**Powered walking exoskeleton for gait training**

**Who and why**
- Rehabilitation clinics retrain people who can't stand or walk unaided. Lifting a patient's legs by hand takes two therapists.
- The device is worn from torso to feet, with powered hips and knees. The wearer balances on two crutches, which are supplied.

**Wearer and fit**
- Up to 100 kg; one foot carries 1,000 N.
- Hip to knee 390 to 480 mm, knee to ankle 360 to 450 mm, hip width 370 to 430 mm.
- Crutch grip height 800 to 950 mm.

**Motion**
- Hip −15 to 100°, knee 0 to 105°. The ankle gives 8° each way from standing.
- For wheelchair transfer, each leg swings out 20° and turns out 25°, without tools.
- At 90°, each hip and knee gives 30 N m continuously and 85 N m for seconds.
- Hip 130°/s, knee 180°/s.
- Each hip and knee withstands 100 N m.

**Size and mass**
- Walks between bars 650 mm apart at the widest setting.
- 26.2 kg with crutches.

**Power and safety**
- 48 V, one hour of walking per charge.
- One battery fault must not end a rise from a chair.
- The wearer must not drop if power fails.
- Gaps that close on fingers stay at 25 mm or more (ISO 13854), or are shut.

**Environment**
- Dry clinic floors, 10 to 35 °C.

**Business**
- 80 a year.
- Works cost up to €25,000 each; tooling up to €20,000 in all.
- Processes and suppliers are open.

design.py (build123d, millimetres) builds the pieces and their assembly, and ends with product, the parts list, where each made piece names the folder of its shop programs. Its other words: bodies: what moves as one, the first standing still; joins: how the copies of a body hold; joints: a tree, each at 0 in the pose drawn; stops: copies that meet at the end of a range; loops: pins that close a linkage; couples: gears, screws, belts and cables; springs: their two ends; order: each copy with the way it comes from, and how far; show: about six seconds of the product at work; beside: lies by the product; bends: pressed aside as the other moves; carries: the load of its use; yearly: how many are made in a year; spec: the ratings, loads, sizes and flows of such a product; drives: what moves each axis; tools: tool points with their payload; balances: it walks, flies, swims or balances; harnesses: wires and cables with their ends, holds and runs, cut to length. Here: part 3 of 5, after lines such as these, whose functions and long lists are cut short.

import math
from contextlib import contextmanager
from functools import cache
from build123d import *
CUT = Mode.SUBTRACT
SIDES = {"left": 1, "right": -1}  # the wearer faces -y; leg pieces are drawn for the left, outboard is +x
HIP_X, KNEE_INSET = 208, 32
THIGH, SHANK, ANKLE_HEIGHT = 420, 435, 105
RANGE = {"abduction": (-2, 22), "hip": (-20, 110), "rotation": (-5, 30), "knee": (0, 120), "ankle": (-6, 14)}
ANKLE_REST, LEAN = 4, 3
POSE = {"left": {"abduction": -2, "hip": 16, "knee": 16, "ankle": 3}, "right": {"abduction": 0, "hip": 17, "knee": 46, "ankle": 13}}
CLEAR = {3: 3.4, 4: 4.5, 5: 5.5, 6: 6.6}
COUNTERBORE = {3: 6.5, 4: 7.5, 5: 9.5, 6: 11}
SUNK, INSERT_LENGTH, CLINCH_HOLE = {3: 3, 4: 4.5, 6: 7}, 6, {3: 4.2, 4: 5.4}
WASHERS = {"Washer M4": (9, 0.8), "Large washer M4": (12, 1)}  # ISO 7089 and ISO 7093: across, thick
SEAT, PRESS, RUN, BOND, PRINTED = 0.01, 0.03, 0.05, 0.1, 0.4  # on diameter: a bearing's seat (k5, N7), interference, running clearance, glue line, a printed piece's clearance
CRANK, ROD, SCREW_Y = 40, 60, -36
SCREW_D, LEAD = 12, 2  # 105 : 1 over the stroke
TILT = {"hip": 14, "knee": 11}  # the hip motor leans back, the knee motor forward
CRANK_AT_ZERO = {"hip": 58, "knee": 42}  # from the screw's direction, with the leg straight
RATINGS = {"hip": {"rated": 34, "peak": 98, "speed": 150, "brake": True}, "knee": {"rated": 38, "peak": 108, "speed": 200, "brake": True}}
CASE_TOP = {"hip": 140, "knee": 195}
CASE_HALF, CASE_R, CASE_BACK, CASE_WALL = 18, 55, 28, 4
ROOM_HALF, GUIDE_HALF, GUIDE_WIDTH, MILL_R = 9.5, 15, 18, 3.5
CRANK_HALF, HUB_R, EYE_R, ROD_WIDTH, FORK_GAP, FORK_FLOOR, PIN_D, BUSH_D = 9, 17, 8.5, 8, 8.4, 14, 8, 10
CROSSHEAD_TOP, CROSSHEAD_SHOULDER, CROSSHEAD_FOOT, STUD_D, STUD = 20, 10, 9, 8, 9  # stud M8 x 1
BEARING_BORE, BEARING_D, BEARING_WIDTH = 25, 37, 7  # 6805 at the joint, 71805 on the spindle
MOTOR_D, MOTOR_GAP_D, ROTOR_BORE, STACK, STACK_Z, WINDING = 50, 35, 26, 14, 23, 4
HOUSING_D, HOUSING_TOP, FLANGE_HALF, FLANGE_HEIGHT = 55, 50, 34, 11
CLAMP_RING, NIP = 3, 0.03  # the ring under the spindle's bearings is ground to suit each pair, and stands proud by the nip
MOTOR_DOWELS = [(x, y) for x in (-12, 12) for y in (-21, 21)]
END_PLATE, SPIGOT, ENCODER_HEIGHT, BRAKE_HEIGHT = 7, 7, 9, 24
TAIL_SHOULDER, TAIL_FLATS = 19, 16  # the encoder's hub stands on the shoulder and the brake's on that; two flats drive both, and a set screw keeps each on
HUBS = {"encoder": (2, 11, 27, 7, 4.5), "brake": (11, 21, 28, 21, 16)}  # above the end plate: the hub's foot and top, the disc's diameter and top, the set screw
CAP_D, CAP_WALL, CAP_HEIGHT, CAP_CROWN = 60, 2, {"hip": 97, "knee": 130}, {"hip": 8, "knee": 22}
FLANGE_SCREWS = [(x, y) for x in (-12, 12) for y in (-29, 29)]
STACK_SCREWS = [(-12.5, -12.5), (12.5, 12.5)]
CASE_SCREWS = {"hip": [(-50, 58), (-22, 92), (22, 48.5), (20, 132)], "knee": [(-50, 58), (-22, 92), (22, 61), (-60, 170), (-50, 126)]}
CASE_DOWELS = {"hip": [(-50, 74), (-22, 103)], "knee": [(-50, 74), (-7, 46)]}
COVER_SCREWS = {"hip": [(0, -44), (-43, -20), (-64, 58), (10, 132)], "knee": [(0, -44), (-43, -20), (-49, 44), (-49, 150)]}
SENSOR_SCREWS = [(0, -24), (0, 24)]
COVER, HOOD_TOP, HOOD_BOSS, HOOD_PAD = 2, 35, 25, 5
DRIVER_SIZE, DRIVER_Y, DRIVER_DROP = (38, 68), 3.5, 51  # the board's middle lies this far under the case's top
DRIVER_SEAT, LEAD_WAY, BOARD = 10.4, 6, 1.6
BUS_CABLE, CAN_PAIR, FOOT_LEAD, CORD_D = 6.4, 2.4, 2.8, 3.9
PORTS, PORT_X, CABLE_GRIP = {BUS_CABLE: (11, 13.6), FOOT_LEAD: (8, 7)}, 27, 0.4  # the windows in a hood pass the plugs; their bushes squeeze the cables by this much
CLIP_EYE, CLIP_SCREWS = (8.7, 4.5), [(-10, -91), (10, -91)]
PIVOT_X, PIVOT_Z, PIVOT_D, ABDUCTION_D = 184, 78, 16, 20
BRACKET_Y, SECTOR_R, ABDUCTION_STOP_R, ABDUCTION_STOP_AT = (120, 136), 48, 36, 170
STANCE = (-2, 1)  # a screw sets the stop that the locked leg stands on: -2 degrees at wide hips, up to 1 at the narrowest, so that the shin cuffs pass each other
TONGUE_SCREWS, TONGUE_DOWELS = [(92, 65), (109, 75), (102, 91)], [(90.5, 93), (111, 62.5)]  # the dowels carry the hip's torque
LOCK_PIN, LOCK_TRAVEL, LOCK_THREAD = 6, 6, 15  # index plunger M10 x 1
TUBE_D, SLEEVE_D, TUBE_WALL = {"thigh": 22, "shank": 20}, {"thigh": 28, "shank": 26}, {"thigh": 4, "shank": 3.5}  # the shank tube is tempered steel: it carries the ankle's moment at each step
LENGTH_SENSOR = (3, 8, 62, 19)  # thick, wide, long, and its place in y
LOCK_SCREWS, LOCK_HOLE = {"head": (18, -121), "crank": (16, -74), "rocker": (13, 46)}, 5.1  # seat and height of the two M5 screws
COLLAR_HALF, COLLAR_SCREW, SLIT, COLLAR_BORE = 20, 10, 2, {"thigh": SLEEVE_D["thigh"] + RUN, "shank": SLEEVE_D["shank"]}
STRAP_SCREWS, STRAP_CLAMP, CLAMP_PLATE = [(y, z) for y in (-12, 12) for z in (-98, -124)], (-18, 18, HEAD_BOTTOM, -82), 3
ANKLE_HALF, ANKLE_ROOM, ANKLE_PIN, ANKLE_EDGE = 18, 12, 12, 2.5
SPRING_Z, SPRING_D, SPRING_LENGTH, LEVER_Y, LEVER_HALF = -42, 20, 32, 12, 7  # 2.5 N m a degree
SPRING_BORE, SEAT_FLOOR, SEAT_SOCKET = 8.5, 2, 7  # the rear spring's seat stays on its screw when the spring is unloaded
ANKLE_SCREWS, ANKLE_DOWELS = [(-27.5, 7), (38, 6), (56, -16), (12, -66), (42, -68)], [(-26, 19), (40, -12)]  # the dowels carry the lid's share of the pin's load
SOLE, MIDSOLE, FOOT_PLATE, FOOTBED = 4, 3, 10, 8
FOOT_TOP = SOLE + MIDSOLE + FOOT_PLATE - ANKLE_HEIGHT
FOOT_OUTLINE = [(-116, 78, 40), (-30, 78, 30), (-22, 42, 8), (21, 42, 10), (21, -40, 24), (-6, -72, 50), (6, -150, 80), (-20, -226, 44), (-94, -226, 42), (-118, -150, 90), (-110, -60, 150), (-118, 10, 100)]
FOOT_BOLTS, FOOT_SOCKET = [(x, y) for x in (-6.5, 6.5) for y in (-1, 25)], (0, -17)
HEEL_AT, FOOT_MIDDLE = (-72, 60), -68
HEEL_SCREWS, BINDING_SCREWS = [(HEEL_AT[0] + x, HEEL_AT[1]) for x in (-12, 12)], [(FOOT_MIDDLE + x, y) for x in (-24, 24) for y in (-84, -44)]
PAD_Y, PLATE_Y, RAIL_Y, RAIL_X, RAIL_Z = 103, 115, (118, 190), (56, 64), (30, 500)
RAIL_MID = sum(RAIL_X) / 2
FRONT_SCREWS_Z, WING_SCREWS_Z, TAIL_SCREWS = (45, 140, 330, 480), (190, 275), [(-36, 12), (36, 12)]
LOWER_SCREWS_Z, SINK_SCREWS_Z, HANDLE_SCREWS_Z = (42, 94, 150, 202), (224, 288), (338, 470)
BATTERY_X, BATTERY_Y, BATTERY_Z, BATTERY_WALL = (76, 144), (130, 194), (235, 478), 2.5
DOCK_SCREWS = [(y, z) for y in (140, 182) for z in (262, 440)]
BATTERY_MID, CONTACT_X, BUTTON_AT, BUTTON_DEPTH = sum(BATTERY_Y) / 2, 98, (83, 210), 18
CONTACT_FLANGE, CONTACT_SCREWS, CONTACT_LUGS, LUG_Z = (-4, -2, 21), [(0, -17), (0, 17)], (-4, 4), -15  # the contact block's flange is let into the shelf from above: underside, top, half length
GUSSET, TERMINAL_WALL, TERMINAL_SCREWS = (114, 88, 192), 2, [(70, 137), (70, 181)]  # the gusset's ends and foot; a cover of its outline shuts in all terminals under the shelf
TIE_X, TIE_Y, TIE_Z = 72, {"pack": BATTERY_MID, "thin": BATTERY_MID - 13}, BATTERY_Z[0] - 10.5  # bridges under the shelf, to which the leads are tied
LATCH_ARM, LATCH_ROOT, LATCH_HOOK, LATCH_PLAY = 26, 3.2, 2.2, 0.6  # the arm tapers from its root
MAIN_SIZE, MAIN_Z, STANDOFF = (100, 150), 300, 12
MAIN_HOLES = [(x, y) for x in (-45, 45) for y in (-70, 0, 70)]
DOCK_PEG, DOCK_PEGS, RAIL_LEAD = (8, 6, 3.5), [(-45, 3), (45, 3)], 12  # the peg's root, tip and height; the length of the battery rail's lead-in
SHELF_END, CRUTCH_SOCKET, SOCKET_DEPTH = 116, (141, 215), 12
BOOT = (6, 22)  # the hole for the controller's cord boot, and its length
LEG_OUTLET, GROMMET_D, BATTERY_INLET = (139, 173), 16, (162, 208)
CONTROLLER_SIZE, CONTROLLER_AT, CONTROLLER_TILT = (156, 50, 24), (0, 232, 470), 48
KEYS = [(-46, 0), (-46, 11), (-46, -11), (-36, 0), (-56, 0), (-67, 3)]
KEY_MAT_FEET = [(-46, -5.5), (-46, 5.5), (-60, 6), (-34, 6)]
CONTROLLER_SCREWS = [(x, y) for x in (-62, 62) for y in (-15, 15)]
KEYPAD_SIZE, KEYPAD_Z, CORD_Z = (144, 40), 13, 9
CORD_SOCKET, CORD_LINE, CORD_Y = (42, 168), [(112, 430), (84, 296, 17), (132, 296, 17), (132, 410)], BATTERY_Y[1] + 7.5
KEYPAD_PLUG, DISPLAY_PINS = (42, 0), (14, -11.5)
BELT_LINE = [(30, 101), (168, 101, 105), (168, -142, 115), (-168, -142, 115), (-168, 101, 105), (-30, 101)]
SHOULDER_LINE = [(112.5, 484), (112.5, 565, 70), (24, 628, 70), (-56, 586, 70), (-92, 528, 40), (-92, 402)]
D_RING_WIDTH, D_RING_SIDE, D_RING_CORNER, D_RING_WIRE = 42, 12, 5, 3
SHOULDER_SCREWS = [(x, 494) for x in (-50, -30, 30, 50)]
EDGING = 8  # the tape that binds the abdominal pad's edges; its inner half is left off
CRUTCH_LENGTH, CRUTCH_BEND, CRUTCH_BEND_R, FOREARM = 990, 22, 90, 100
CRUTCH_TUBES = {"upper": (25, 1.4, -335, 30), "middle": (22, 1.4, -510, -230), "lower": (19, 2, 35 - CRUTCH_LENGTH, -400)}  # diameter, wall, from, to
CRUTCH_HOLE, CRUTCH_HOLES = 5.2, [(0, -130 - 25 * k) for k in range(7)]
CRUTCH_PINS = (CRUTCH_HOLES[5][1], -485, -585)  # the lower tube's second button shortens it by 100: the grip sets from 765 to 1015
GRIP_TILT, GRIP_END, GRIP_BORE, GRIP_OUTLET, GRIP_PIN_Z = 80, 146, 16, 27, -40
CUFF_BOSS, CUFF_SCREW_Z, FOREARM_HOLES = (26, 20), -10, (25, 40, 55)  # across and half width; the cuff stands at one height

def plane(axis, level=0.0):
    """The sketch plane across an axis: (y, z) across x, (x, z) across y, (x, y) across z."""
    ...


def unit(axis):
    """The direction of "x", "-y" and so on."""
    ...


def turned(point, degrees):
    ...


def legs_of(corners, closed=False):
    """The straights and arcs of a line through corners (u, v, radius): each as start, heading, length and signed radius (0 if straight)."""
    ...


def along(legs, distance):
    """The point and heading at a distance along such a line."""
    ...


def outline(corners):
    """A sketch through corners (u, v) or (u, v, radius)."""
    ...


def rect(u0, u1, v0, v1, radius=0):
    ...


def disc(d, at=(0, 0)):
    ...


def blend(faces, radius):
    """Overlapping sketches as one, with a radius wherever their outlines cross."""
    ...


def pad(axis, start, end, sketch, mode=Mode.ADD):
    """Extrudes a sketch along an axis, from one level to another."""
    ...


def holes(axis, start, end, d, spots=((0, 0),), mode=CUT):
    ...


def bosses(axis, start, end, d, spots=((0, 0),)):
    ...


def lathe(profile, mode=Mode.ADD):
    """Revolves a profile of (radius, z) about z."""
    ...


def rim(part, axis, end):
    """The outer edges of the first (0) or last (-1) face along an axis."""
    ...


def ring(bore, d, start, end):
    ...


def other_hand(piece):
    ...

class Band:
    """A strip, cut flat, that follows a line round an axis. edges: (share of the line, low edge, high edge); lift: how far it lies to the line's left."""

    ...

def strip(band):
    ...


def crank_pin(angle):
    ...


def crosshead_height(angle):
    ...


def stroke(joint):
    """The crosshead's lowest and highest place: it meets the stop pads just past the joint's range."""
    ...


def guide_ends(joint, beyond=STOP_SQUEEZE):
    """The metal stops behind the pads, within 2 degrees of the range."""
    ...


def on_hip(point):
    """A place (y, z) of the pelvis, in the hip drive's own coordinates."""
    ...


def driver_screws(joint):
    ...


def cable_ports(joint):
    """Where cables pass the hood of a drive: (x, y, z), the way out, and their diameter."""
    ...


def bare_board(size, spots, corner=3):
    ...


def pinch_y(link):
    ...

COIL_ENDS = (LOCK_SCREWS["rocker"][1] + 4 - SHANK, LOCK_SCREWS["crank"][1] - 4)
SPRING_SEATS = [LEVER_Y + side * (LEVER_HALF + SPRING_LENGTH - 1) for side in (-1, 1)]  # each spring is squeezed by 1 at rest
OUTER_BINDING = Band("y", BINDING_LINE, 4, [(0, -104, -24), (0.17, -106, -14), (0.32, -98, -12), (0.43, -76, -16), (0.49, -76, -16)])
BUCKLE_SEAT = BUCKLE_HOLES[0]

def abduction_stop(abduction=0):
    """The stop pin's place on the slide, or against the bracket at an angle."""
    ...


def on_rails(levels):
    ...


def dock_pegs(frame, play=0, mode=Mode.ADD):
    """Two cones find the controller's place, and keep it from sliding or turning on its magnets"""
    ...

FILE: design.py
def make_handle():
    foot, (low, high) = RAIL_Y[1] + 3, HANDLE_SCREWS_Z
    grip = [(RAIL_MID, foot + 9, low, 8, 7), (58, foot + 24, low + 14, 11, 9), (53, foot + 38, low + 40, 10, 10), (51, foot + 42, low + 68, 10, 10), (53, foot + 38, high - 38, 10, 10), (58, foot + 24, high - 14, 11, 9), (RAIL_MID, foot + 9, high, 8, 7)]
    with BuildPart() as handle:
        for side in SIDES.values():
            loft([Pos(side * x, y, z) * Face(Wire([Edge.make_ellipse(wide + 0.5, deep)])) for x, y, z, wide, deep in grip])
        pad("y", foot + 21, foot + 32, outline([(-56, low + 8), (-36, low + 18, 30), (36, low + 18, 30), (56, low + 8), (54, low + 34), (36, low + 33, 20), (-36, low + 33, 20), (-54, low + 34)]))  # lower bar
        dock = [turned(corner, -CONTROLLER_TILT) for corner in ((-16, 0), (22, 0), (22, -16, 5), (-4, -26, 5))]
        pad("x", -53, 53, outline([(y + CONTROLLER_AT[1], z + CONTROLLER_AT[2], *r) for y, z, *r in dock]))  # upper bar, the controller's dock
        bosses("y", foot, foot + 18, 20, on_rails(HANDLE_SCREWS_Z))
        holes("y", foot, foot + 12, CLEAR[4], on_rails(HANDLE_SCREWS_Z))
        holes("y", foot + 12, foot + 40, WASHERS["Washer M4"][0] + 2 * PRINTED, on_rails(HANDLE_SCREWS_Z))
        with Locations(*[CONTROLLER * Pos(x, 0, -1.5) for x in DOCK_MAGNETS]):
            Cylinder((12 + PRINTED) / 2, 3, mode=CUT)
        dock_pegs(CONTROLLER)
    return handle.part


CONTROLLER, DOCK_MAGNETS = Pos(*CONTROLLER_AT) * Rot(-CONTROLLER_TILT, 0, 0), (-30, 30)


def controller_sketch(wall=0.0):
    x, y = CONTROLLER_SIZE[0] / 2 - wall, CONTROLLER_SIZE[1] / 2 - wall
    return outline([(-x, -y - 2, 18 - wall), (0, -y, 300), (x, -y, 14 - wall), (x, y + 2, 14 - wall), (0, y - 1, 300), (-x, y + 4, 18 - wall)])


def make_controller_base():
    with BuildPart() as base:
        pad("z", 0, KEYPAD_Z, controller_sketch())
        fillet(rim(base, Axis.Z, 0), 4)
        pad("z", 2.5, KEYPAD_Z, controller_sketch(2.5), CUT)
        bosses("z", 2, KEYPAD_Z, 9, CONTROLLER_SCREWS)
        bosses("z", 2, 4.5, 16, [(x, 0) for x in DOCK_MAGNETS])
        holes("z", 0, 3, 12 + PRINTED, [(x, 0) for x in DOCK_MAGNETS])
        holes("z", 0, KEYPAD_Z, CLEAR[3], CONTROLLER_SCREWS)
        holes("z", 0, KEYPAD_Z - 2, COUNTERBORE[3] - 0.3, CONTROLLER_SCREWS)
        bosses("z", 2, 5.5, 12, DOCK_PEGS)
        dock_pegs(Pos(), PRINTED, CUT)
        holes("x", 70, 80, BOOT[0], [(0, CORD_Z)])
    return base.part


def make_cord_boot():
    """Grips the cord and keeps it from kinking; its flange lies inside the controller's wall."""
    r, length, bore = BOOT[0] / 2, BOOT[1], (CORD_D - CABLE_GRIP) / 2
    with BuildPart() as boot:
        lathe([(bore, -4), (r + 0.8, -4), (r + 0.8, -2.5), (r, -2.5), (r, length), (bore, length)])
        for k in range(6):
            lathe([(bore, 4 * k), (5 - 0.25 * k, 4 * k), (5 - 0.25 * k, 4 * k + 2), (bore, 4 * k + 2)])
    return boot.part


def make_controller_top():
    top, board = CONTROLLER_SIZE[2], KEYPAD_Z + BOARD
    with BuildPart() as shell:
        pad("z", KEYPAD_Z, top, controller_sketch())
        fillet(rim(shell, Axis.Z, -1), 4)
        pad("z", KEYPAD_Z, top - 2.5, controller_sketch(2.5), CUT)
        bosses("z", board, top - 2, 8, CONTROLLER_SCREWS)
        holes("z", board, board + 7, 4, CONTROLLER_SCREWS)
        pad("z", board, top, rect(-24, 52, -10, 10, 2), CUT)
        holes("z", top - 3, top, 8.6, KEYS)
    return shell.part


def make_keypad_board():
    return bare_board(KEYPAD_SIZE, CONTROLLER_SCREWS, 8)


def make_display():
    with BuildPart() as display:
        pad("z", -2, 0, rect(-27, 55, -13, 13))
        pad("z", 0, 2, rect(-23.7, 51.7, -9.7, 9.7, 2))
        pad("z", KEYPAD_Z + BOARD + 2.5 - CONTROLLER_SIZE[2], -2, Pos(*DISPLAY_PINS) * rect(-5, 5, -1.25, 1.25))  # pin strip
    return display.part


def make_key_mat():
    with BuildPart() as mat:
        extrude([disc(8, key) for key in KEYS], 4.5, taper=2)
        fillet(mat.edges().group_by(Axis.Z)[-1], 1.5)
        pad("z", -0.9, 0, blend([rect(-72, -29.5, -5.5, 8.5, 3), rect(-52, -40, -17, 17, 4)], 2))
        extrude([plane("z", -0.9) * disc(3.2, key) for key in KEYS], -3.6, taper=2)  # these press the switches
        extrude([plane("z", -0.9) * disc(3.2, foot) for foot in KEY_MAT_FEET], KEYPAD_Z + BOARD + 3.4 - CONTROLLER_SIZE[2], taper=2)  # these stand on the board
    return mat.part


def make_coiled_cord():
    """The cord's coiled length hangs in a U over the left battery; its turns are drawn as rings."""
    legs = legs_of(CORD_LINE)
    length = sum(leg[2] for leg in legs)
    with BuildPart() as cord:
        with BuildLine(plane("y", CORD_Y)) as line:
            FilletPolyline([c[:2] for c in CORD_LINE], radius=CORD_LINE[1][2])
        with BuildSketch(Plane(line.wire() @ 0, z_dir=line.wire() % 0)):
            Circle(5)
        sweep(path=line.wire())
        turns = [along(legs, 3 + 5 * k) for k in range(int(length / 5))]
        with Locations(*[Plane((p.X, CORD_Y, p.Y), z_dir=(h.X, 0, h.Y)) for p, h in turns]):
            Cylinder(7.5, 2.6)
    return cord.part


def make_main_board():
    return bare_board(MAIN_SIZE, MAIN_HOLES)


def battery_sketch(wall=0.0):
    (x0, x1), (z0, z1) = BATTERY_X, BATTERY_Z
    return outline([(x0 + 2.6 * wall, z0 + wall), (x1 - wall, z0 + wall, 22 - wall), (x1 - wall, z1 - 3 + wall), (x0 + 2.6 * wall, z1 - 3 + wall)])


def dovetail(deeper=0, wider=0):
    x, half = BATTERY_X[0], 12 + 0.8 * deeper + wider
    return outline([(x - 1, -8 - wider), (x + 4 + deeper, -half), (x + 4 + deeper, half), (x - 1, 8 + wider)])


def make_battery_case():
    half = (BATTERY_Y[1] - BATTERY_Y[0]) / 2
    with BuildPart() as case:
        pad("y", -half, half, battery_sketch())
        fillet([e for end in (0, -1) for e in rim(case, Axis.Y, end) if e.center().Z < BATTERY_Z[1] - 4 and e.center().X > BATTERY_X[0] + 1], 4)
        pad("y", BATTERY_WALL - half, half - BATTERY_WALL, battery_sketch(BATTERY_WALL), CUT)
        pad("z", BATTERY_Z[0], BATTERY_Z[1] - 40, dovetail(0.3, PRINTED), CUT)
        loft([plane("z", BATTERY_Z[0]) * dovetail(1, 3), plane("z", BATTERY_Z[0] + RAIL_LEAD) * dovetail(0.3, PRINTED)], mode=CUT)  # flared mouth
        pad("z", *BATTERY_Z, rect(BATTERY_X[0], BATTERY_X[0] + LATCH_HOOK, -7.5, 7.5), CUT)  # the latch rides here
        pad("z", BATTERY_Z[0], BATTERY_Z[0] + 3, rect(CONTACT_X - 6.3, CONTACT_X + 6.3, -12.3, 12.3), CUT)
    return case.part


def make_battery_lid():
    (x0, x1), top, half = BATTERY_X, BATTERY_Z[1], (BATTERY_Y[1] - BATTERY_Y[0]) / 2
    with BuildPart() as lid:
        pad("z", top - 3, top, outline([(x0, -half), (x1, -half, 4), (x1, half, 4), (x0, half)]))
        pad("z", top - 9, top - 3, rect(x0 + 6.7, x1 - 2.7, 2.7 - half, half - 2.7, 1))
        pad("z", top - 9, top - 3, rect(x0 + 8.7, x1 - 4.7, 4.7 - half, half - 4.7, 1), CUT)
    return lid.part


def make_cell_pack():
    """26 cells of size 18650 in three tiers, with their protection board and plug."""
    bottom, middle = BATTERY_Z[0] + BATTERY_WALL, BATTERY_X[0] + 36
    cells = [(middle + 18.6 * i, 18.6 * j) for i in (-1, 0, 1) for j in (-1, 0, 1)]
    with BuildPart() as pack:
        pad("z", BATTERY_Z[0], bottom, rect(CONTACT_X - 6, CONTACT_X + 6, -12, 12))
        pad("z", bottom, bottom + 22, rect(middle - 28, middle + 8, -28, 28))
        for tier in range(4):
            z = bottom + 22 + 68 * tier
            pad("z", z, z + 3, rect(middle - 29.2, middle + 29.2, -29.2, 29.2, 5))
            if tier < 3:
                bosses("z", z + 3, z + 68, 18.4, cells[tier == 2:])
    return pack.part


def gusset_sketch(wall=0.0):
    (tip, heel, foot), shelf = GUSSET, BATTERY_Z[0] - 6
    return outline([(RAIL_X[1], shelf), (RAIL_X[1], foot + wall), (heel - 0.5 * wall, foot + wall, 6 - wall), (tip - 1.2 * wall, shelf)])

@cache
def make_battery_dock_left():
    x0, x1, (y0, y1), (z0, z1) = RAIL_X[1], BATTERY_X[0] - 0.3, (BATTERY_Y[0], RAIL_Y[1] - 0.3), BATTERY_Z
    ears = [(CONTACT_X + x, BATTERY_MID + y) for x, y in CONTACT_SCREWS]
    with BuildPart() as dock:
        pad("x", x0, x1, rect(y0, y1, z0 - 6, z1 - LATCH_ARM))
        pad("x", x0, x1 - 3, rect(y0 + 3, y1 - 3, 274, 428, 4), CUT)
        pad("z", z0, z1 - 42 - RAIL_LEAD, Pos(0, BATTERY_MID) * dovetail())
        loft([Pos(0, BATTERY_MID, z1 - 42 - RAIL_LEAD) * dovetail(), Pos(0, BATTERY_MID, z1 - 42) * dovetail(-2, -3)])  # its tip is tapered
        pad("z", z0 - 6, z0, rect(x0, SHELF_END, y0, y1))
        pad("y", y1 - 3, y1, gusset_sketch())  # gusset, with the push button
        bosses("z", GUSSET[2] + TERMINAL_WALL, z0 - 6, 9, TERMINAL_SCREWS)
        holes("z", GUSSET[2], GUSSET[2] + TERMINAL_WALL + INSERT_LENGTH + 2, 4, TERMINAL_SCREWS)
        for y in TIE_Y.values():
            pad("y", y - 3, y + 3, rect(TIE_X - 5, TIE_X + 5, TIE_Z, z0 - 6))
            pad("y", y - 3, y + 3, rect(TIE_X - 2.5, TIE_X + 2.5, TIE_Z + 2, z0 - 6), CUT)
        pad("y", BATTERY_MID - 7, BATTERY_MID + 7, outline([(x1 - LATCH_ROOT, z1 - LATCH_ARM), (x1, z1 - LATCH_ARM), (BATTERY_X[0], z1 - 3), (BATTERY_X[0], z1 + LATCH_PLAY), (x1 + LATCH_HOOK, z1 + LATCH_PLAY), (x1, z1 + 7), (x1, z1 + 12), (x1 - 2.5, z1 + 12)]))  # latch
        bosses("z", z0 - 12, z0 - 6, 9, ears)
        pad("z", z0 - 6, z0, rect(CONTACT_X - 6.3, CONTACT_X + 6.3, BATTERY_MID - 12.3, BATTERY_MID + 12.3), CUT)
        pad("z", z0 + CONTACT_FLANGE[0], z0, Pos(CONTACT_X, BATTERY_MID) * rect(-6.3, 6.3, -CONTACT_FLANGE[2] - 0.3, CONTACT_FLANGE[2] + 0.3), CUT)
        holes("z", z0 - 12, z0, 4, ears)
        holes("y", y1 - 3, y1, 12 + PRINTED, [BUTTON_AT])
        holes("x", x0, x1, CLEAR[4], DOCK_SCREWS)
        holes("x", x0 + 3, x1, 8.5, DOCK_SCREWS)
    return dock.part


def make_battery_dock_right():
    (y, z), shelf = CRUTCH_SOCKET, BATTERY_Z[0] - 6
    with BuildPart() as dock:
        add(other_hand(make_battery_dock_left()))
        pad("x", -SHELF_END, 3 - SHELF_END, outline([(y - 11, shelf), (y - 11, z - 11, 3), (y + 11, z - 11, 3), (y + 11, shelf)]))  # carries the socket for the crutch's cable
        holes("x", -SHELF_END, 3 - SHELF_END, 12 + PRINTED, [CRUTCH_SOCKET])
    return dock.part


def terminal_cover(socket):
    """A trough that closes against shelf, gusset and rail; on the right it also takes in the crutch's socket."""
    front, back, wall, (y, z) = BATTERY_Y[0], RAIL_Y[1] - 3.5, TERMINAL_WALL, CRUTCH_SOCKET
    with BuildPart() as cover:
        for inset, mode in ((0, Mode.ADD), (wall, CUT)):
            pad("y", front + inset, back, gusset_sketch(inset), mode)
            if socket:
                half = 11 - inset
                pad("x", GUSSET[1], SHELF_END - 3.2, outline([(y - half, BATTERY_Z[0] - 6), (y - half, z - half, 3 - inset), (y + half, z - half, 3 - inset), (y + half, BATTERY_Z[0] - 6)]), mode)
        if socket:
            split(bisect_by=plane("x", SHELF_END - 3.2), keep=Keep.BOTTOM)
        holes("z", GUSSET[2], GUSSET[2] + wall, CLEAR[3], TERMINAL_SCREWS)
    return cover.part


def make_terminal_cover_left():
    return terminal_cover(False)


def make_terminal_cover_right():
    return other_hand(terminal_cover(True))


def make_dock_contacts():
    under, top, half = CONTACT_FLANGE
    with BuildPart() as block:
        pad("z", -8, 0, rect(-6, 6, -12, 12))
        pad("z", under, top, rect(-6, 6, -half, half, 1))
        holes("z", under, top, CLEAR[3], CONTACT_SCREWS)
        for y in CONTACT_LUGS:
            pad("z", LUG_Z - 2, -8, rect(0, 2, y - 2, y + 2))
    return block.part


def panel_part(head_d, head, behind, bore=0):
    """A push button, socket or gland with an M12 body."""
    with BuildPart() as part:
        lathe([(bore / 2, -behind), (6, -behind), (6, 0), (head_d / 2, 0), (head_d / 2, head * 0.6), (5, head * 0.7), (4.5, head), (bore / 2, head)])
    return part.part


def panel_nut(across, thick):
    with BuildPart() as nut:
        with BuildSketch():
            RegularPolygon(across / 2, 6, major_radius=False)
            Circle(6, mode=CUT)
        extrude(amount=thick)
    return nut.part


# ================================================================ Torso harness

BELT_WING = Band("z", BELT_LINE, 4, [(0, 156, 300), (0.2, 150, 318), (0.26, 108, 320), (0.284, 102, 319)])
BELT_EDGES = [(0.285, 102, 319), (0.4, 86, 306), (0.5, 58, 302), (0.6, 86, 306), (0.715, 102, 319)]
BELT = Band("z", BELT_LINE, 4, BELT_EDGES)
BELT_EDGINGS = {"top": Band("z", BELT_LINE, 1, [(share, high - EDGING, high) for share, _, high in BELT_EDGES], lift=2.5), "bottom": Band("z", BELT_LINE, 1, [(share, low, low + EDGING) for share, low, _ in BELT_EDGES], lift=2.5)}
BELT_STRAP = Band("z", BELT_LINE, 2, [(0.236, -19, 19), (0.37, -19, 19)], lift=3)
BELT_FASTENER = Band("z", BELT_LINE, 1, [(0.29, -18, 18), (0.365, -18, 18)], lift=2)
RING_LOOP = Band("y", [(-12, -2.2), (2.2, -2.2, 2.2), (2.2, 2.2, 2.2), (-2, 2.2, 3), (-6, -0.75, 3), (-12, -0.75)], 1.4, [(0, -15, 15), (1, -15, 15)])
SHOULDER_STRAP = Band("x", SHOULDER_LINE, 5, [(0, 16, 66), (0.08, 17, 69), (0.42, 68, 128), (0.72, 76, 132), (0.82, 86, 140), (0.94, 118, 166), (1, 138, 172)])
LIFTER = Band("x", SHOULDER_LINE, 1.5, [(0.14, 37, 62), (0.25, 59, 84), (0.35, 79, 104), (0.4, 84, 109), (0.47, 84, 109)], lift=-3.25)  # draws the back unit up to the shoulders
SIDE_STRAP = Band("z", [(134, -95.5), (171, -95.5, 22), (171, 30)], 2, [(0, 414, 448), (0.14, 386, 426), (0.6, 290, 344), (1, 200, 254)])


def back_layer(front, back, hole):
    half = [(150, 0, 30), (150, 70, 20), (112, 100, 30), (112, 200, 60), (132, 300, 80), (124, 470, 50)]
    with BuildPart() as cushion:
        pad("y", front, back, outline(half + [(-x, z, r) for x, z, r in reversed(half)]))
        holes("y", front, back, hole, on_rails(WING_SCREWS_Z))
    return cushion.part


def make_back_pad():
    return back_layer(PAD_Y + 2, PLATE_Y, 8)


def make_back_pad_cover():
    return back_layer(PAD_Y, PAD_Y + 2, CLEAR[4])


def make_lumbar_pad():
    back = PAD_Y - BELT_WING.thickness
    with BuildPart() as cushion:  # over the wings' screws
        pad("y", back - 8, back, rect(-72, 72, 168, 296, 16))
    return cushion.part


def make_shoulder_pad():
    back = PLATE_Y - SHOULDER_STRAP.thickness
    with BuildPart() as cushion:  # over the plate's top and the shoulder straps' screws
        pad("y", back - 10, back, rect(-74, 74, 471, 529, 12))
    return cushion.part


def make_shoulder_pad_tab():
    with BuildPart() as tab:  # the pad's tab, folded over the plate's top edge; the fold is left off
        pad("y", RAIL_Y[0], RAIL_Y[0] + 2, rect(-18, 18, RAIL_Z[1] + 4, 516, 1))
    return tab.part


@cache
def make_abdominal_wing_left():
    with BuildPart() as wing:
        add(strip(BELT_WING))
        holes("y", PAD_Y - 8, PAD_Y + 2, CLEAR[4], on_rails(WING_SCREWS_Z))
    return wing.part


def make_abdominal_wing_right():
    return other_hand(make_abdominal_wing_left())


def make_abdominal_pad():
    return strip(BELT)


def make_top_edging():
    return strip(BELT_EDGINGS["top"])


def make_bottom_edging():
    return strip(BELT_EDGINGS["bottom"])


def make_abdominal_strap():
    return strip(BELT_STRAP)


@cache
def make_shoulder_strap_left():
    with BuildPart() as strap:
        add(strip(SHOULDER_STRAP))
        holes("y", PAD_Y, RAIL_Y[0], CLEAR[4], SHOULDER_SCREWS)
    return strap.part


def make_shoulder_strap_right():
    return other_hand(make_shoulder_strap_left())


def make_lifter_strap_left():
    return strip(LIFTER)


def make_lifter_strap_right():
    return other_hand(make_lifter_strap_left())


def make_side_strap_left():
    return strip(SIDE_STRAP)


def make_side_strap_right():
    return other_hand(make_side_strap_left())


def webbing(corners):
    with BuildPart() as strap:
        pad("y", -1.5, 0, outline(corners))
    return strap.part


def make_chest_strap_left():
    return webbing([(62, -10), (112, -10), (112, 10), (62, 10)])


def make_chest_strap_right():
    return webbing([(-112, -10), (22, -10), (22, 10), (-112, 10)])


def make_chest_strap_tail():
    return webbing([(8, 9), (-44, 2, 34), (-54, -140), (-44, -132), (-32, -14, 18), (8, -10)])


def make_side_strap_tail():
    return webbing([(139, -97), (157, -81), (164, -112, 40), (160, -178), (136, -174), (141, -118, 40)])


def make_chest_buckle():
    with BuildPart() as buckle:
        pad("y", -9, 0, rect(-28, 28, -13, 13, 4))
        fillet(rim(buckle, Axis.Y, 0), 2)
        for side in SIDES.values():
            pad("y", 0, 3, rect(side * 23 - 1.5, side * 23 + 1.5, -13, 13))  # the webbing is threaded over this bar
            pad("y", -9, 1.4, rect(side * 23 - 1.5, side * 23 + 1.5, -10.5, 10.5), CUT)
            holes("y", -9, 0, 16, [(0, side * 18)])
    return buckle.part


def ladder_lock(width):
    """The webbing runs under the outer bars and over the middle one, which jams it."""
    half = width / 2 + 0.5
    with BuildPart() as lock:
        pad("y", -3, 3, rect(-10, 10, -half - 3.5, half + 3.5, 3))
        pad("y", 0, 3, rect(-10, 10, -half, half), CUT)
        pad("y", -3, 0, rect(-6, 6, -half, half), CUT)
        pad("y", 1.4, 3, rect(-2, 2, -half, half))
    return lock.part


def make_ring_loop():
    return strip(RING_LOOP)


def make_d_ring():
    half = D_RING_WIDTH / 2
    with BuildPart() as part:
        with BuildLine() as line:
            for side in SIDES.values():
                FilletPolyline((0, side * 0.2), (0, side * half), (D_RING_SIDE, side * half), radius=D_RING_CORNER)
            ThreePointArc((D_RING_SIDE, half), (D_RING_SIDE + half, 0), (D_RING_SIDE, -half))
        with BuildSketch(Plane(line.wire() @ 0, z_dir=line.wire() % 0)):
            Circle(D_RING_WIRE / 2)
        sweep(path=line.wire())
    return part.part


# ================================================================ Crutches

FOREARM_FRAME = Pos(0, CRUTCH_BEND_R, CRUTCH_TUBES["upper"][3]) * Rot(-CRUTCH_BEND, 0, 0) * Pos(0, -CRUTCH_BEND_R, 0)  # at the end of the bend


def forearm_holes():
    return [*((CRUTCH_HOLE, z) for z in FOREARM_HOLES), (CLEAR[4], FOREARM + CUFF_SCREW_Z)]


def make_crutch_upper_tube():
    d, wall, bottom, bend_z = CRUTCH_TUBES["upper"]
    bend_end, top = ((FOREARM_FRAME * Pos(0, 0, z)).position for z in (0, FOREARM))
    with BuildPart() as tube:
        with BuildLine() as line:
            Line((0, 0, bottom), (0, 0, bend_z))
            TangentArc((0, 0, bend_z), bend_end, tangent=(0, 0, 1))
            Line(bend_end, top)
        with BuildSketch(plane("z", bottom)):
            Circle(d / 2)
            Circle(d / 2 - wall, mode=CUT)
        sweep(path=line.wire())
        holes("x", -d, d, CRUTCH_HOLE, CRUTCH_HOLES)
        holes("x", -d, d, 5, [(0, GRIP_PIN_Z)])
        for size, z in forearm_holes():
            holes("x", -d, d, size, [tuple((FOREARM_FRAME * Pos(0, 0, z)).position)[1:]])
    return tube.part


def crutch_tube(name, pins):
    d, wall, bottom, top = CRUTCH_TUBES[name]
    with BuildPart() as tube:
        add(ring(d - 2 * wall, d, bottom, top))
        holes("x", -d, d, CRUTCH_HOLE, [(0, z) for z in pins])
    return tube.part


def make_crutch_middle_tube():
    return crutch_tube("middle", CRUTCH_PINS[:2])


def make_crutch_lower_tube():
    return crutch_tube("lower", CRUTCH_PINS[1:])


def snap_button(outer, inner):
    """A hairpin spring inside the inner tube, with a stud through both tubes on each side."""
    d, wall, _, _ = CRUTCH_TUBES[inner]
    half, tip = d / 2 - wall - 0.8, CRUTCH_TUBES[outer][0] / 2 + 1
    with BuildPart() as button:
        bosses("x", -tip, tip, CRUTCH_HOLE - 0.2)
        fillet(button.edges().filter_by(GeomType.CIRCLE), 1.5)
        pad("y", -3, 3, outline([(-half, 4), (-half, -40, half - 0.1), (half, -40, half - 0.1), (half, 4)]))
        pad("y", -3, 3, outline([(0.5 - half, 4), (0.5 - half, -39.5, half - 0.6), (half - 0.5, -39.5, half - 0.6), (half - 0.5, 4)]), CUT)
    return button.part


def crutch_collar(outer, inner):
    """Caps a tube's end, and guides the next."""
    d, _, end, _ = CRUTCH_TUBES[outer]
    seat, bore = ((CRUTCH_TUBES[name][0] + PRINTED) / 2 for name in (outer, inner))
    with BuildPart() as part:
        lathe([(bore, end - 5), (d / 2 + 1.5, end - 5, 2), (d / 2 + 1.5, end + 7, 1), (seat, end + 7), (seat, end), (bore, end)])
    return part.part


def make_crutch_upper_collar():
    return crutch_collar("upper", "middle")


def make_crutch_middle_collar():
    return crutch_collar("middle", "lower")


def make_crutch_grip():
    with BuildPart() as bar:
        lathe([(0, 0), (15.5, 0), (15.5, 26), (16.5, 30, 4), (17.5, 75, 100), (15, 122, 4), (22, 128, 3), (22, GRIP_END, 5), (0, GRIP_END)])
        holes("z", GRIP_OUTLET - 6, GRIP_END, GRIP_BORE + PRINTED)  # for the step button and its cable
        holes("y", -20, 0, 9, [(0, GRIP_OUTLET)])
    with BuildPart() as grip:
        lathe([(0, -80), (14.5, -80), (18, -20, 60), (18, 12, 10), (15.5, 21), (17, 22, 1), (17, 28, 1), (0, 28)])
        add(bar.part, rotation=(GRIP_TILT, 0, 0))
        holes("z", -80, 28, CRUTCH_TUBES["upper"][0] + PRINTED)
        holes("x", -20, 20, 5, [(0, GRIP_PIN_Z)])
    return grip.part


def grip_insert(behind, button):
    """The step button, or the plug that takes its place in the other grip."""
    with BuildPart() as part:
        lathe([(0, -behind), (GRIP_BORE / 2, -behind), (GRIP_BORE / 2, 0), (10, 0), (10, 1.5, 1), (7, 1.5), (7, 1.5 + button, button / 2), (0, 1.5 + button)])
    return part.part


def make_crutch_cuff():
    d, (across, half) = CRUTCH_TUBES["upper"][0], CUFF_BOSS
    with BuildPart() as knuckle:
        lathe([(0, 0), (across / 2, 0, 5), (across / 2, 2 * half, 5), (0, 2 * half)])
    with BuildPart() as cuff:
        bosses("z", 10, 52, 104, [(0, -60)])
        holes("z", 10, 52, 96, [(0, -60)])
        pad("y", -120, -80, outline([(-30, 9), (30, 9), (14, 14, 9), (14, 48, 9), (30, 53), (-30, 53), (-14, 48, 9), (-14, 14, 9)]), CUT)  # the arm comes out here
        lathe([(0, -36), (16.5, -36, 1), (16.5, -29, 1), (15, -28), (16.5, 0, 30), (16.5, 44, 12), (0, 44)])
        with Locations(plane("x") * Pos(0, CUFF_SCREW_Z, -half)):
            add(knuckle.part)
        holes("x", -half, half, CLEAR[4], [(0, CUFF_SCREW_Z)])
        holes("x", -half, 0, 5, [(0, CUFF_SCREW_Z)])  # for the insert
        holes("z", 10, 52, 96, [(0, -60)])
        holes("z", -36, 0, d + PRINTED)
    return cuff.part


def make_crutch_ferrule():
    bore = CRUTCH_TUBES["lower"][0] + PRINTED
    with BuildPart() as ferrule:
        lathe([(0, 24), (20, 24, 2), (20, 38), (18, 42), (17, 74, 5), (bore / 2, 76), (bore / 2, 35), (0, 35)])
        holes("z", 24, 32, 16 + PRINTED)
    return ferrule.part


def make_crutch_damper():
    with BuildPart() as damper:
        lathe([(0, 8), (19, 8), (19, 13, 2), (15, 15), (15, 17), (18, 19, 1), (18, 24), (8, 24), (8, 32), (0, 32)])
    return damper.part


def make_crutch_tread():
    with BuildPart() as tread:
        lathe([(0, 0), (21, 0, 4), (21, 8, 1), (0, 8)])
    return tread.part


# ================================================================ Standard parts

def screw(kind, d, length):
    """ISO 4762 cap, ISO 7380 button, ISO 10642 countersunk or ISO 4026 set screw."""
    r, key = d / 2, {3: 2, 4: 2.5, 5: 3, 6: 4, 8: 4}[d]
    cap, button = {3: 2.75, 4: 3.5, 5: 4.25, 6: 5, 8: 6.5}[d], min(0.95 * d, 5.25)
    head = {"Cap": [(r, 0), (cap, 0), (cap, 0.9 * d), (cap - 0.1 * d, d)], "Button": [(r, 0), (button, 0), (button, 0.08 * d), (0.75 * d, 0.42 * d, 0.6 * d), (0.4 * d, 0.55 * d)], "Countersunk": [(r, -0.62 * d), (1.12 * d, 0)], "Set": [(r, 0)]}[kind]
    top = head[-1][1]
    with BuildPart() as part:
        lathe([(0, -length), (0.78 * r, -length), (r, 0.12 * d - length), *head, (0, top)])
        with BuildSketch(plane("z", top)):
            RegularPolygon(key / 2, 6, major_radius=False)
        extrude(amount=-0.4 * d, mode=CUT)
    return part.part


def dowel(d, length):
    with BuildPart() as pin:
        bosses("z", 0, length, d)
        chamfer(pin.edges().filter_by(GeomType.CIRCLE), min(d, length) / 10)
    return pin.part


def washer(name):
    across, thick = WASHERS[name]
    return ring(4.3, across, 0, thick)


def make_clinch_nut():
    with BuildPart() as nut:
        bosses("z", 0, 2, 7.9)
        bosses("z", -0.9, 0, CLINCH_HOLE[4])
        holes("z", -0.9, 2, 4)
    return nut.part


def cable_bush(hole, bore, length):
    r = hole / 2
    with BuildPart() as bush:
        lathe([(bore / 2, -length), (r, -length), (r, 0), (r + 1.5, 0), (r + 1.5, 1.2, 0.5), (bore / 2, 1.2, 1)])
    return bush.part


def make_grommet():
    half, r, bore = (RAIL_X[1] - RAIL_X[0]) / 2, GROMMET_D / 2, (BUS_CABLE - CABLE_GRIP) / 2
    with BuildPart() as grommet:
        lathe([(bore, -half), (r, -half), (r, half), (r + 2, half), (r + 2, half + 2, 1), (bore, half + 2)])
    return grommet.part


def make_cable_clip():
    """A P-clip: its screw on z, the cable along y."""
    with BuildPart() as clip:
        pad("z", 0, 2, rect(-5, CLIP_EYE[0], -5, 5, 1))
        bosses("y", -5, 5, BUS_CABLE + 2.5, [CLIP_EYE])
        holes("y", -5, 5, BUS_CABLE, [CLIP_EYE])
        holes("z", 0, 2, CLEAR[4])
    return clip.part


# ================================================================ Where each copy goes, in the order of assembly

PLACES, BODIES, JOINS, STEPS, CRUTCHES = {}, {"torso": []}, [], [[]], []
JOINTS, STOPS, LOOPS, COUPLES, DRIVES, BENDS, SPRINGS, HARNESSES = [], [], [], [], [], [], [], []


def point(frame, *at):
    return [round(v, 4) for v in (frame * Pos(*at)).position]


def way(frame, axis):
    step = unit(axis) if isinstance(axis, str) else Vector(*axis).normalized()
    return [round(v, 7) for v in (frame * Pos(step)).position - frame.position]


def facing(frame, axis, level, spot=(0, 0)):
    """The place for a piece whose z points along that axis of the frame."""
    return frame * Location(Plane(plane(axis[-1], level).from_local_coords(spot), z_dir=unit(axis)))


def put(piece, body, place, comes_from="z", travel=60, **joins):
    """One more copy; joins name what it is pressed, glued or sewn to. Cloth that is bent into place by hand counts as "wound"."""
    PLACES.setdefault(piece, []).append(place)
    name = f"{piece}-{len(PLACES[piece])}"
    BODIES.setdefault(body, []).append(name)
    JOINS.extend([name, other, how] for how, others in joins.items() for other in ([others] if isinstance(others, str) else others))
    way_in = {"in_place": comes_from} if comes_from in ("wound", "threaded") else {"from": way(place, comes_from), "travel": travel}
    STEPS[-1].append({"put": [name], **(way_in if STEPS[-1] else {})})
    return name


@contextmanager
def group(name, frame, comes_from, travel):
    """Pieces that are put together aside, and then go in as one."""
    STEPS.append([])
    yield
    steps = STEPS.pop()
    way_in = {"from": way(frame, comes_from), "travel": travel} if STEPS[-1] else {}
    STEPS[-1] += [{"group": name, "steps": steps}, {"put": ["@" + name], **way_in}]


def fasten(size, body, frame, axis, level, spots):
    """Every screw has a locking patch on its thread, which is left out."""
    return [put(size, body, facing(frame, axis, level, spot), travel=int(size.split("x")[-1]) + 6) for spot in spots]


def fasten_soft(size, body, frame, axis, level, spots, under="Large washer M4"):
    """Screws whose heads bear on cloth or plastic, each on a washer."""
    for spot in spots:
        put(under, body, facing(frame, axis, level, spot), travel=6)
    fasten(size, body, frame, axis, level + sum(unit(axis)) * WASHERS[under][1], spots)


def bearing(name, place, comes_from, outer_body, inner_body):
    rings = [put(name + " outer ring", outer_body, place, comes_from, 40), put(name + " inner ring", inner_body, place)]
    STEPS[-1].pop()
    STEPS[-1][-1]["put"] = rings
    return rings


def joint(name, kind, on, moves, frame, axis, limits=None, posed=0, **more):
    span = {"range": [round(limit - posed, 3) for limit in limits]} if limits else {}
    JOINTS.append({"name": name, "type": kind, "on": on, "moves": moves, "at": point(frame, 0, 0, 0), "axis": way(frame, axis), **span, **more})


def stops(low, high=None):
    """What meets at the two ends of the last joint's range."""
    STOPS.extend({"joint": JOINTS[-1]["name"], "at": at, "between": pair} for at, pair in zip(JOINTS[-1]["range"], (low, high or low)))


def raised(side):
    """The leg held forward and straight."""
    return {side + " hip": 45 - POSE[side]["hip"], side + " knee": -POSE[side]["knee"]}


def lock(name, body, place):
    parts = [put("Index plunger body", body, place, travel=30), put("Index plunger pin", name, place)]
    STEPS[-1].pop()
    STEPS[-1][-1]["put"] = parts
    joint(name, "slide", body, name, place, "z", (0, LOCK_TRAVEL), holds_by=parts)
    return parts[1]


def leg_frames(side, torso):
    s, pose = SIDES[side], POSE[side]
    frames = {"bracket": torso * Pos(s * PIVOT_X, 0, PIVOT_Z) * Rot(0, -s * pose["abduction"], 0) * Pos(-s * PIVOT_X, 0, -PIVOT_Z)}
    hip = frames["bracket"] * Pos(s * HIP_X, 0, 0)
    frames["hip"] = hip * Rot(-TILT["hip"], 0, 0) * Rot(0, 0, 180)
    frames["thigh"] = hip * Rot(-pose["hip"], 0, 0)
    frames["sleeve"] = frames["thigh"] * Pos(0, 0, -THIGH)
    knee = frames["sleeve"] * Pos(-s * KNEE_INSET, 0, 0)
    frames["knee"], frames["shank"] = knee * Rot(TILT["knee"], 0, 0), knee * Rot(pose["knee"], 0, 0)
    frames["ankle"] = frames["shank"] * Pos(0, 0, -SHANK)
    frames["foot"] = frames["ankle"] * Rot(-pose["ankle"], 0, 0)
    return frames


def sole_level(side):
    """How far under the hip axis a sole's lowest point lies."""
    return -(leg_frames(side, Rot(LEAN, 0, 0))["foot"] * Pos(0, 0, -ANKLE_HEIGHT) * Rot(0, 90 - 90 * SIDES[side], 0) * outline(FOOT_OUTLINE)).bounding_box().min.Z


TORSO = Pos(0, 0, max(map(sole_level, SIDES))) * Rot(LEAN, 0, 0)
FRAMES = {side: leg_frames(side, TORSO) for side in SIDES}
OUTBOARD, INBOARD = {"left": "x", "right": "-x"}, {"left": "-x", "right": "x"}
NAMED = {}  # copies that the wiring reaches


def fit_motor(kind, name, fixed, seat):
    rotor, stack = name + " rotor", seat * Pos(0, 0, HOUSING_TOP + END_PLATE)

    def fit_disc(piece, hub):
        put(piece, rotor, stack)
        fasten("Set screw M3x5", rotor, stack, "x", TAIL_FLATS / 2 + 5, [(0, HUBS[hub][-1])])

    with group(name + " motor", seat, "z", 160):
        housing = put("Motor housing", fixed, seat)
        stator = put("Motor stator", fixed, seat * Pos(0, 0, STACK_Z), glue=housing)
        with group(name + " spindle", seat, "z", 60):
            spindle = put("Spindle", rotor, seat)
            magnets = put("Motor rotor", rotor, seat * Pos(0, 0, STACK_Z), travel=70, glue=spindle)
        for z in (BEARING_WIDTH, 0):
            outer, inner = bearing("Spindle bearing", seat * Pos(0, 0, z), "-z", fixed, rotor)
            JOINS.extend([[outer, housing, "press"], [inner, spindle, "press"]])
        put("Clamp ring", fixed, seat, "-z", 20)
        nut = put(f"{kind.title()} ball nut", rotor, seat, "-z", 20)  # its thread is also bonded, as the motor turns it both ways
        put("Motor end plate", fixed, seat * Pos(0, 0, HOUSING_TOP))
        for axis in ("y", "-y"):
            fasten("Button screw M3x8", fixed, seat, axis, unit(axis).Y * HOUSING_D / 2, [(0, HOUSING_TOP - SPIGOT / 2)])
        level = HOUSING_TOP + END_PLATE
        fit_disc("Motor encoder disc", "encoder")
        NAMED[name, "motor"], NAMED[name, "encoder"] = stator, put("Motor encoder", fixed, seat * Pos(0, 0, level))
        level += ENCODER_HEIGHT
        fit_disc("Brake disc", "brake")  # its lining floats on the hub's splines
        NAMED[name, "brake"] = put("Brake", fixed, seat * Pos(0, 0, level))
        fasten("Cap screw M3x40", fixed, seat, "z", level + BRAKE_HEIGHT, STACK_SCREWS)
    joint(rotor, "hinge", fixed, rotor, seat, "z")
    DRIVES.append({"joint": name, "by": [stator, magnets], **RATINGS[kind]})
    return nut


def fit_bracket(side, body):
    """Its tongue is laid into the open case."""
    s, frame, (x, z) = SIDES[side], FRAMES[side]["bracket"], abduction_stop(STANCE[0])
    with group(side + " bracket", frame, INBOARD[side], 110):
        bracket = NAMED[side, "bracket"] = put(f"Hip bracket {side}", body, frame)
        put("Abduction pin", body, facing(frame, "y", BRACKET_Y[0], (s * PIVOT_X, PIVOT_Z)), "-z", press=bracket)
        for spot in TONGUE_DOWELS:
            put("Dowel 5x30", body, facing(frame, OUTBOARD[side], s * (HIP_X - 15), spot), travel=30, press=bracket)
        for size, depth in (("M8x16", 16), ("M8x10", 26)):  # the second screw locks the first
            put("Set screw " + size, body, facing(frame, "-z", z - 4 - RUN - depth, (s * x, sum(BRACKET_Y) / 2)), travel=40)


def fit_drive(kind, side, fixed, moving, limb):
    name, frame, s, title = f"{side} {kind}", FRAMES[side][kind], SIDES[side], kind.title()
    angle, top = CRANK_AT_ZERO[kind] + POSE[side][kind], CASE_TOP[kind]
    pin, height = crank_pin(angle), crosshead_height(angle)
    wrist, seat = frame * Pos(0, SCREW_Y, height), frame * Pos(0, SCREW_Y, top + CLAMP_RING)
    slider, link = name + " crosshead", name + " rod"

    def fit_half(which, inward):
        half = put(f"{title} case {which}", fixed, frame)
        NAMED[name, "pads"] = [put("Stop pad", fixed, frame * Location(Plane((-unit(inward).X * GUIDE_HALF, SCREW_Y, z), unit(outward), unit(inward))), travel=30, glue=half) for z, outward in zip(guide_ends(kind, 0), ("-z", "z"))]
        if which == "base":
            for spot in CASE_DOWELS[kind]:
                put("Dowel 5x16", fixed, facing(frame, "x", -10, spot), travel=20, press=half)
        if inward == OUTBOARD[side]:
            NAMED[name, "board"] = put("Driver board", fixed, frame * Location(Plane((-s * (DRIVER_SEAT + BOARD), DRIVER_Y, top - DRIVER_DROP), (0, 1, 0), (s, 0, 0))), "-z", 30)
            fasten("Button screw M3x6", fixed, frame, INBOARD[side], -s * (DRIVER_SEAT + BOARD), driver_screws(kind))
        return half

    first, second = ("base", "lid")[::s]
    half = fit_half(first, OUTBOARD[side])
    for x, y in MOTOR_DOWELS:
        if s * x < 0:
            put("Dowel 4x10", fixed, seat * Pos(x, y, -CLAMP_RING - 6), travel=12, press=half)
    with group(name + " linkage", frame, OUTBOARD[side], 50):
        crank = put(f"{title} crank", moving, limb)
        shaft = put("Joint shaft", moving, facing(limb, "x", 0), press=crank)
        put("Encoder magnet", moving, facing(frame, OUTBOARD[side], s * (ROOM_HALF + BEARING_WIDTH - 3)), travel=10, glue=shaft)
        with group(link, limb, "z", 60):
            rod = put("Rod", link, frame * Pos(0, *pin) * Rot(math.degrees(math.atan2(pin[0] - SCREW_Y, height - pin[1])), 0, 0))
            for eye in (pin, (SCREW_Y, height)):
                put("Rod bush", link, facing(frame, "x", -ROD_WIDTH / 2, eye), travel=20, press=rod)
        put("Pivot pin 8x18", moving, facing(frame, "x", -CRANK_HALF, pin), travel=30, press=crank)
        crosshead = put("Crosshead", slider, wrist, travel=30)
        put("Pivot pin 8x28", slider, facing(wrist, "x", -14), travel=40, press=crosshead)
        ball = put(f"{title} ball screw", slider, wrist * Pos(0, 0, CROSSHEAD_TOP), travel=20)  # its stud is also bonded
        for axis in ("x", "-x"):
            _, inner = bearing("Joint bearing", facing(frame, axis, unit(axis).X * ROOM_HALF), "z", fixed, moving)
            JOINS.append([inner, shaft, "press"])
    nut = fit_motor(kind, name, fixed, seat)
    if kind == "hip":
        fit_bracket(side, fixed)
    with group(name + " second half", frame, OUTBOARD[side], 50):
        NAMED[name, "second half"] = fit_half(second, INBOARD[side])
    if kind == "hip":
        fasten("Cap screw M6x25", fixed, frame, "x", CASE_HALF - SUNK[6], [on_hip(spot) for spot in TONGUE_SCREWS])
    fasten("Cap screw M4x25", fixed, frame, "x", CASE_HALF - SUNK[4], CASE_SCREWS[kind])
    fasten("Cap screw M4x20", fixed, seat, "z", FLANGE_HEIGHT - SUNK[4], FLANGE_SCREWS)
    NAMED[name, "angle"] = put("Joint encoder", fixed, frame * Rot(0, 0, 90 - 90 * s) * Pos(CASE_HALF, 0, 0), "x", 20)
    NAMED[name, "wired"] = fasten("Button screw M3x8", fixed, frame, OUTBOARD[side], s * (CASE_HALF + 2.5), SENSOR_SCREWS)[-1]
    put(f"{title} motor cap", fixed, seat, travel=140)
    for axis in ("x", "-x"):
        fasten("Button screw M3x8", fixed, seat, axis, unit(axis).X * CAP_D / 2, [(0, HOUSING_TOP + END_PLATE / 2)])
    joint(name, "hinge", fixed, moving, frame, "x", RANGE[kind], POSE[side][kind])
    joint(slider, "slide", fixed, slider, wrist, "z", stroke(kind), height)
    stops(*([crosshead, stop] for stop in NAMED[name, "pads"]))
    joint(link, "hinge", slider, link, wrist, "x")
    LOOPS.append({"between": [link, moving], "at": point(frame, 0, *pin), "axis": way(frame, "x")})
    COUPLES.append({"follows": name + " rotor", "drive": slider, "ratio": -360 / LEAD, "between": [nut, ball], "unit": True})
    return crank


def fit_cover(kind, side, body, which):
    frame, axis = FRAMES[side][kind], (OUTBOARD if which == "hood" else INBOARD)[side]
    if (kind, which) == ("knee", "hood"):
        with group(side + " knee hood", frame, axis, 30):
            cover = put(f"Knee hood {side}", body, frame)
            NAMED[side, "length"] = put("Length sensor", body, frame * Pos(SIDES[side] * (CASE_HALF - COVER - LENGTH_SENSOR[0] / 2), 0, 0), INBOARD[side], 10, glue=cover)
    else:
        cover = put(f"{kind.title()} {which} {side}", body, frame, axis, 30)
    NAMED[f"{side} {kind}", which] = cover
    fasten("Button screw M3x8", body, frame, axis, unit(axis).X * (CASE_HALF + COVER), COVER_SCREWS[kind])
    if (kind, which) == ("hip", "hood"):
        put("Hood pad", body, frame * Pos(SIDES[side] * (HOOD_TOP + HOOD_PAD / 2), 0, 0), axis, 20, glue=cover)
    for name, ((x, y, z), out, cable) in cable_ports(kind).items() if which == "hood" else ():
        place = frame * Location(Plane((SIDES[side] * x, y, z), (1, 0, 0), unit(out)))
        NAMED[f"{side} {kind}", name] = put({BUS_CABLE: "Cable bush", FOOT_LEAD: "Small cable bush"}[cable], body, place, travel=4, press=NAMED[f"{side} {kind}", which])


def fit_collar(link, body, place, held):
    part = put(f"{link.title()} collar", body, place, clamp=held)
    fasten("Cap screw M5x14", body, place, "x", 7, [(pinch_y(link), z) for z in (-COLLAR_SCREW, COLLAR_SCREW)])
    return part


def fit_key(link, body, place):
    return fasten("Cap screw M5x12", body, place, "-y", -SLEEVE_D[link] / 2 - 7, [(0, -COLLAR_SCREW)])[0]


def fit_lock_screws(socket, size, body, frame):
    face, z = LOCK_SCREWS[socket]
    for axis in ("y", "-y"):
        fasten("Button screw " + size, body, frame, axis, unit(axis).Y * face, [(0, z)])


def fit_shank_cord(side):
    """One piece, let down the shank tube foot first. The lock screws of rocker and crank stand in pockets of its ends, so it comes out again."""
    frames, upper, lower = FRAMES[side], side + " shank", side + " lower shank"
    parts = [put("Shank cord " + part, body, frames[frame], travel=280) for part, body, frame in (("foot", lower, "ankle"), ("coil", lower, "shank"), ("head", upper, "shank"))]
    del STEPS[-1][-2:]
    STEPS[-1][-1]["put"] = parts
    NAMED[side, "cord foot"], coil, NAMED[side, "cord head"] = parts
    SPRINGS.append({"copy": coil, "from": [upper, point(frames["shank"], 0, 0, COIL_ENDS[1])], "to": [lower, point(frames["shank"], 0, 0, COIL_ENDS[0])]})

def fit_foot(side):
    s, foot, ankle, body, lower = SIDES[side], FRAMES[side]["foot"], FRAMES[side]["ankle"], side + " foot", side + " lower shank"
    flip = Rot(0, 90 - 90 * s, 0)
    housing = put("Ankle housing", body, foot)
    plate = put(f"Foot plate {side}", body, foot, "-z", 20)
    fasten("Button screw M5x20", body, foot, "-z", FOOT_TOP - FOOT_PLATE, FOOT_BOLTS)
    NAMED[side, "sensor"] = put(f"Foot sensor {side}", body, foot, "-z", 20, glue=plate)
    midsole = put("Midsole", body, foot * Pos(0, 0, SOLE + MIDSOLE / 2 - ANKLE_HEIGHT) * flip, (0, 0, -s), 20, glue=plate)
    put("Sole", body, foot * Pos(0, 0, SOLE / 2 - ANKLE_HEIGHT) * flip, (0, 0, -s), 20, glue=midsole)
    put("Ankle pin", body, facing(foot, "x", 0), press=housing)
    for spot in ANKLE_DOWELS:
        put("Dowel 5x16", body, facing(foot, "x", ANKLE_HALF - 16, spot), travel=20, press=housing)
    with group(side + " rocker", foot, "x", 45):
        rocker = put("Ankle rocker", lower, ankle)
        for axis in ("x", "-x"):
            put("Ankle bush", lower, facing(ankle, axis, 1.5 * unit(axis).X), travel=15, press=rocker)
        tube = put("Shank tube", lower, ankle, glue=rocker)
        put("Ankle cowl", lower, ankle, travel=260, glue=rocker)
        fit_shank_cord(side)
        fit_lock_screws("rocker", "M5x8", lower, ankle)
    front, back = (foot * Pos(0, y, SPRING_Z) * Rot(turn, 0, 0) for y, turn in zip(SPRING_SEATS, (-90, 90)))
    springs = [put("Ankle spring", body, front, "x", 30, glue=housing)]
    with group(side + " rear spring", foot, "x", 30):
        seat = put("Spring seat", body, back)
        springs.append(put({"left": "Ankle spring", "right": "Ankle spring squeezed"}[side], body, back, travel=12, glue=seat))
    fasten("Set screw M8x16", body, foot, "y", SPRING_SEATS[1] + SEAT_FLOOR + 16, [(0, SPRING_Z)])
    put("Ankle lid", body, foot, "x", 20)
    fasten("Button screw M4x14", body, foot, "x", ANKLE_HALF, ANKLE_SCREWS)
    put("Heel cup", body, foot * Pos(s * HEEL_AT[0], HEEL_AT[1], FOOT_TOP))
    fasten("Button screw M4x8", body, foot, "z", FOOT_TOP + 3, [(s * x, y) for x, y in HEEL_SCREWS])
    over = foot * Pos(0, -46, 0) * Rot(0, 0, 90 - 90 * s) * Pos(0, 46, 0)
    with group(side + " outer binding", foot, "-y", 200):
        put(f"Outer binding {side}", body, foot)
        put("Ratchet buckle", body, over * BUCKLE_SEAT, "z", 30)
        fasten_soft("Button screw M4x8", body, over * BUCKLE_SEAT, "-z", -OUTER_BINDING.thickness, [(0, 0)])
    flap = put(f"Inner binding {side}", body, foot, "-y", 200)
    put("Binding plate", body, foot * Pos(s * FOOT_MIDDLE, 0, FOOT_TOP + OUTER_BINDING.thickness), "-y", 200)
    fasten("Countersunk screw M4x12", body, foot, "z", FOOT_TOP + OUTER_BINDING.thickness + CLAMP_PLATE, [(s * x, y) for x, y in BINDING_SCREWS])
    for name, comes_from in (("Toe pad", (0, -1, s)), ("Heel pad", (0, 0, s))):
        put(name, body, foot * Pos(0, 0, FOOT_TOP + FOOTBED / 2) * flip, comes_from, 40, glue=plate)
    put("Ladder strap", body, over, "threaded", sew=flap)  # the buckle's pawl stands in its teeth
    joint(side + " ankle", "hinge", lower, body, foot, "-x", RANGE["ankle"], POSE[side]["ankle"], holds_by=[springs[1], rocker], after=raised(side))
    stops([rocker, housing])
    BENDS.extend([spring, rocker] for spring in springs)
    return tube
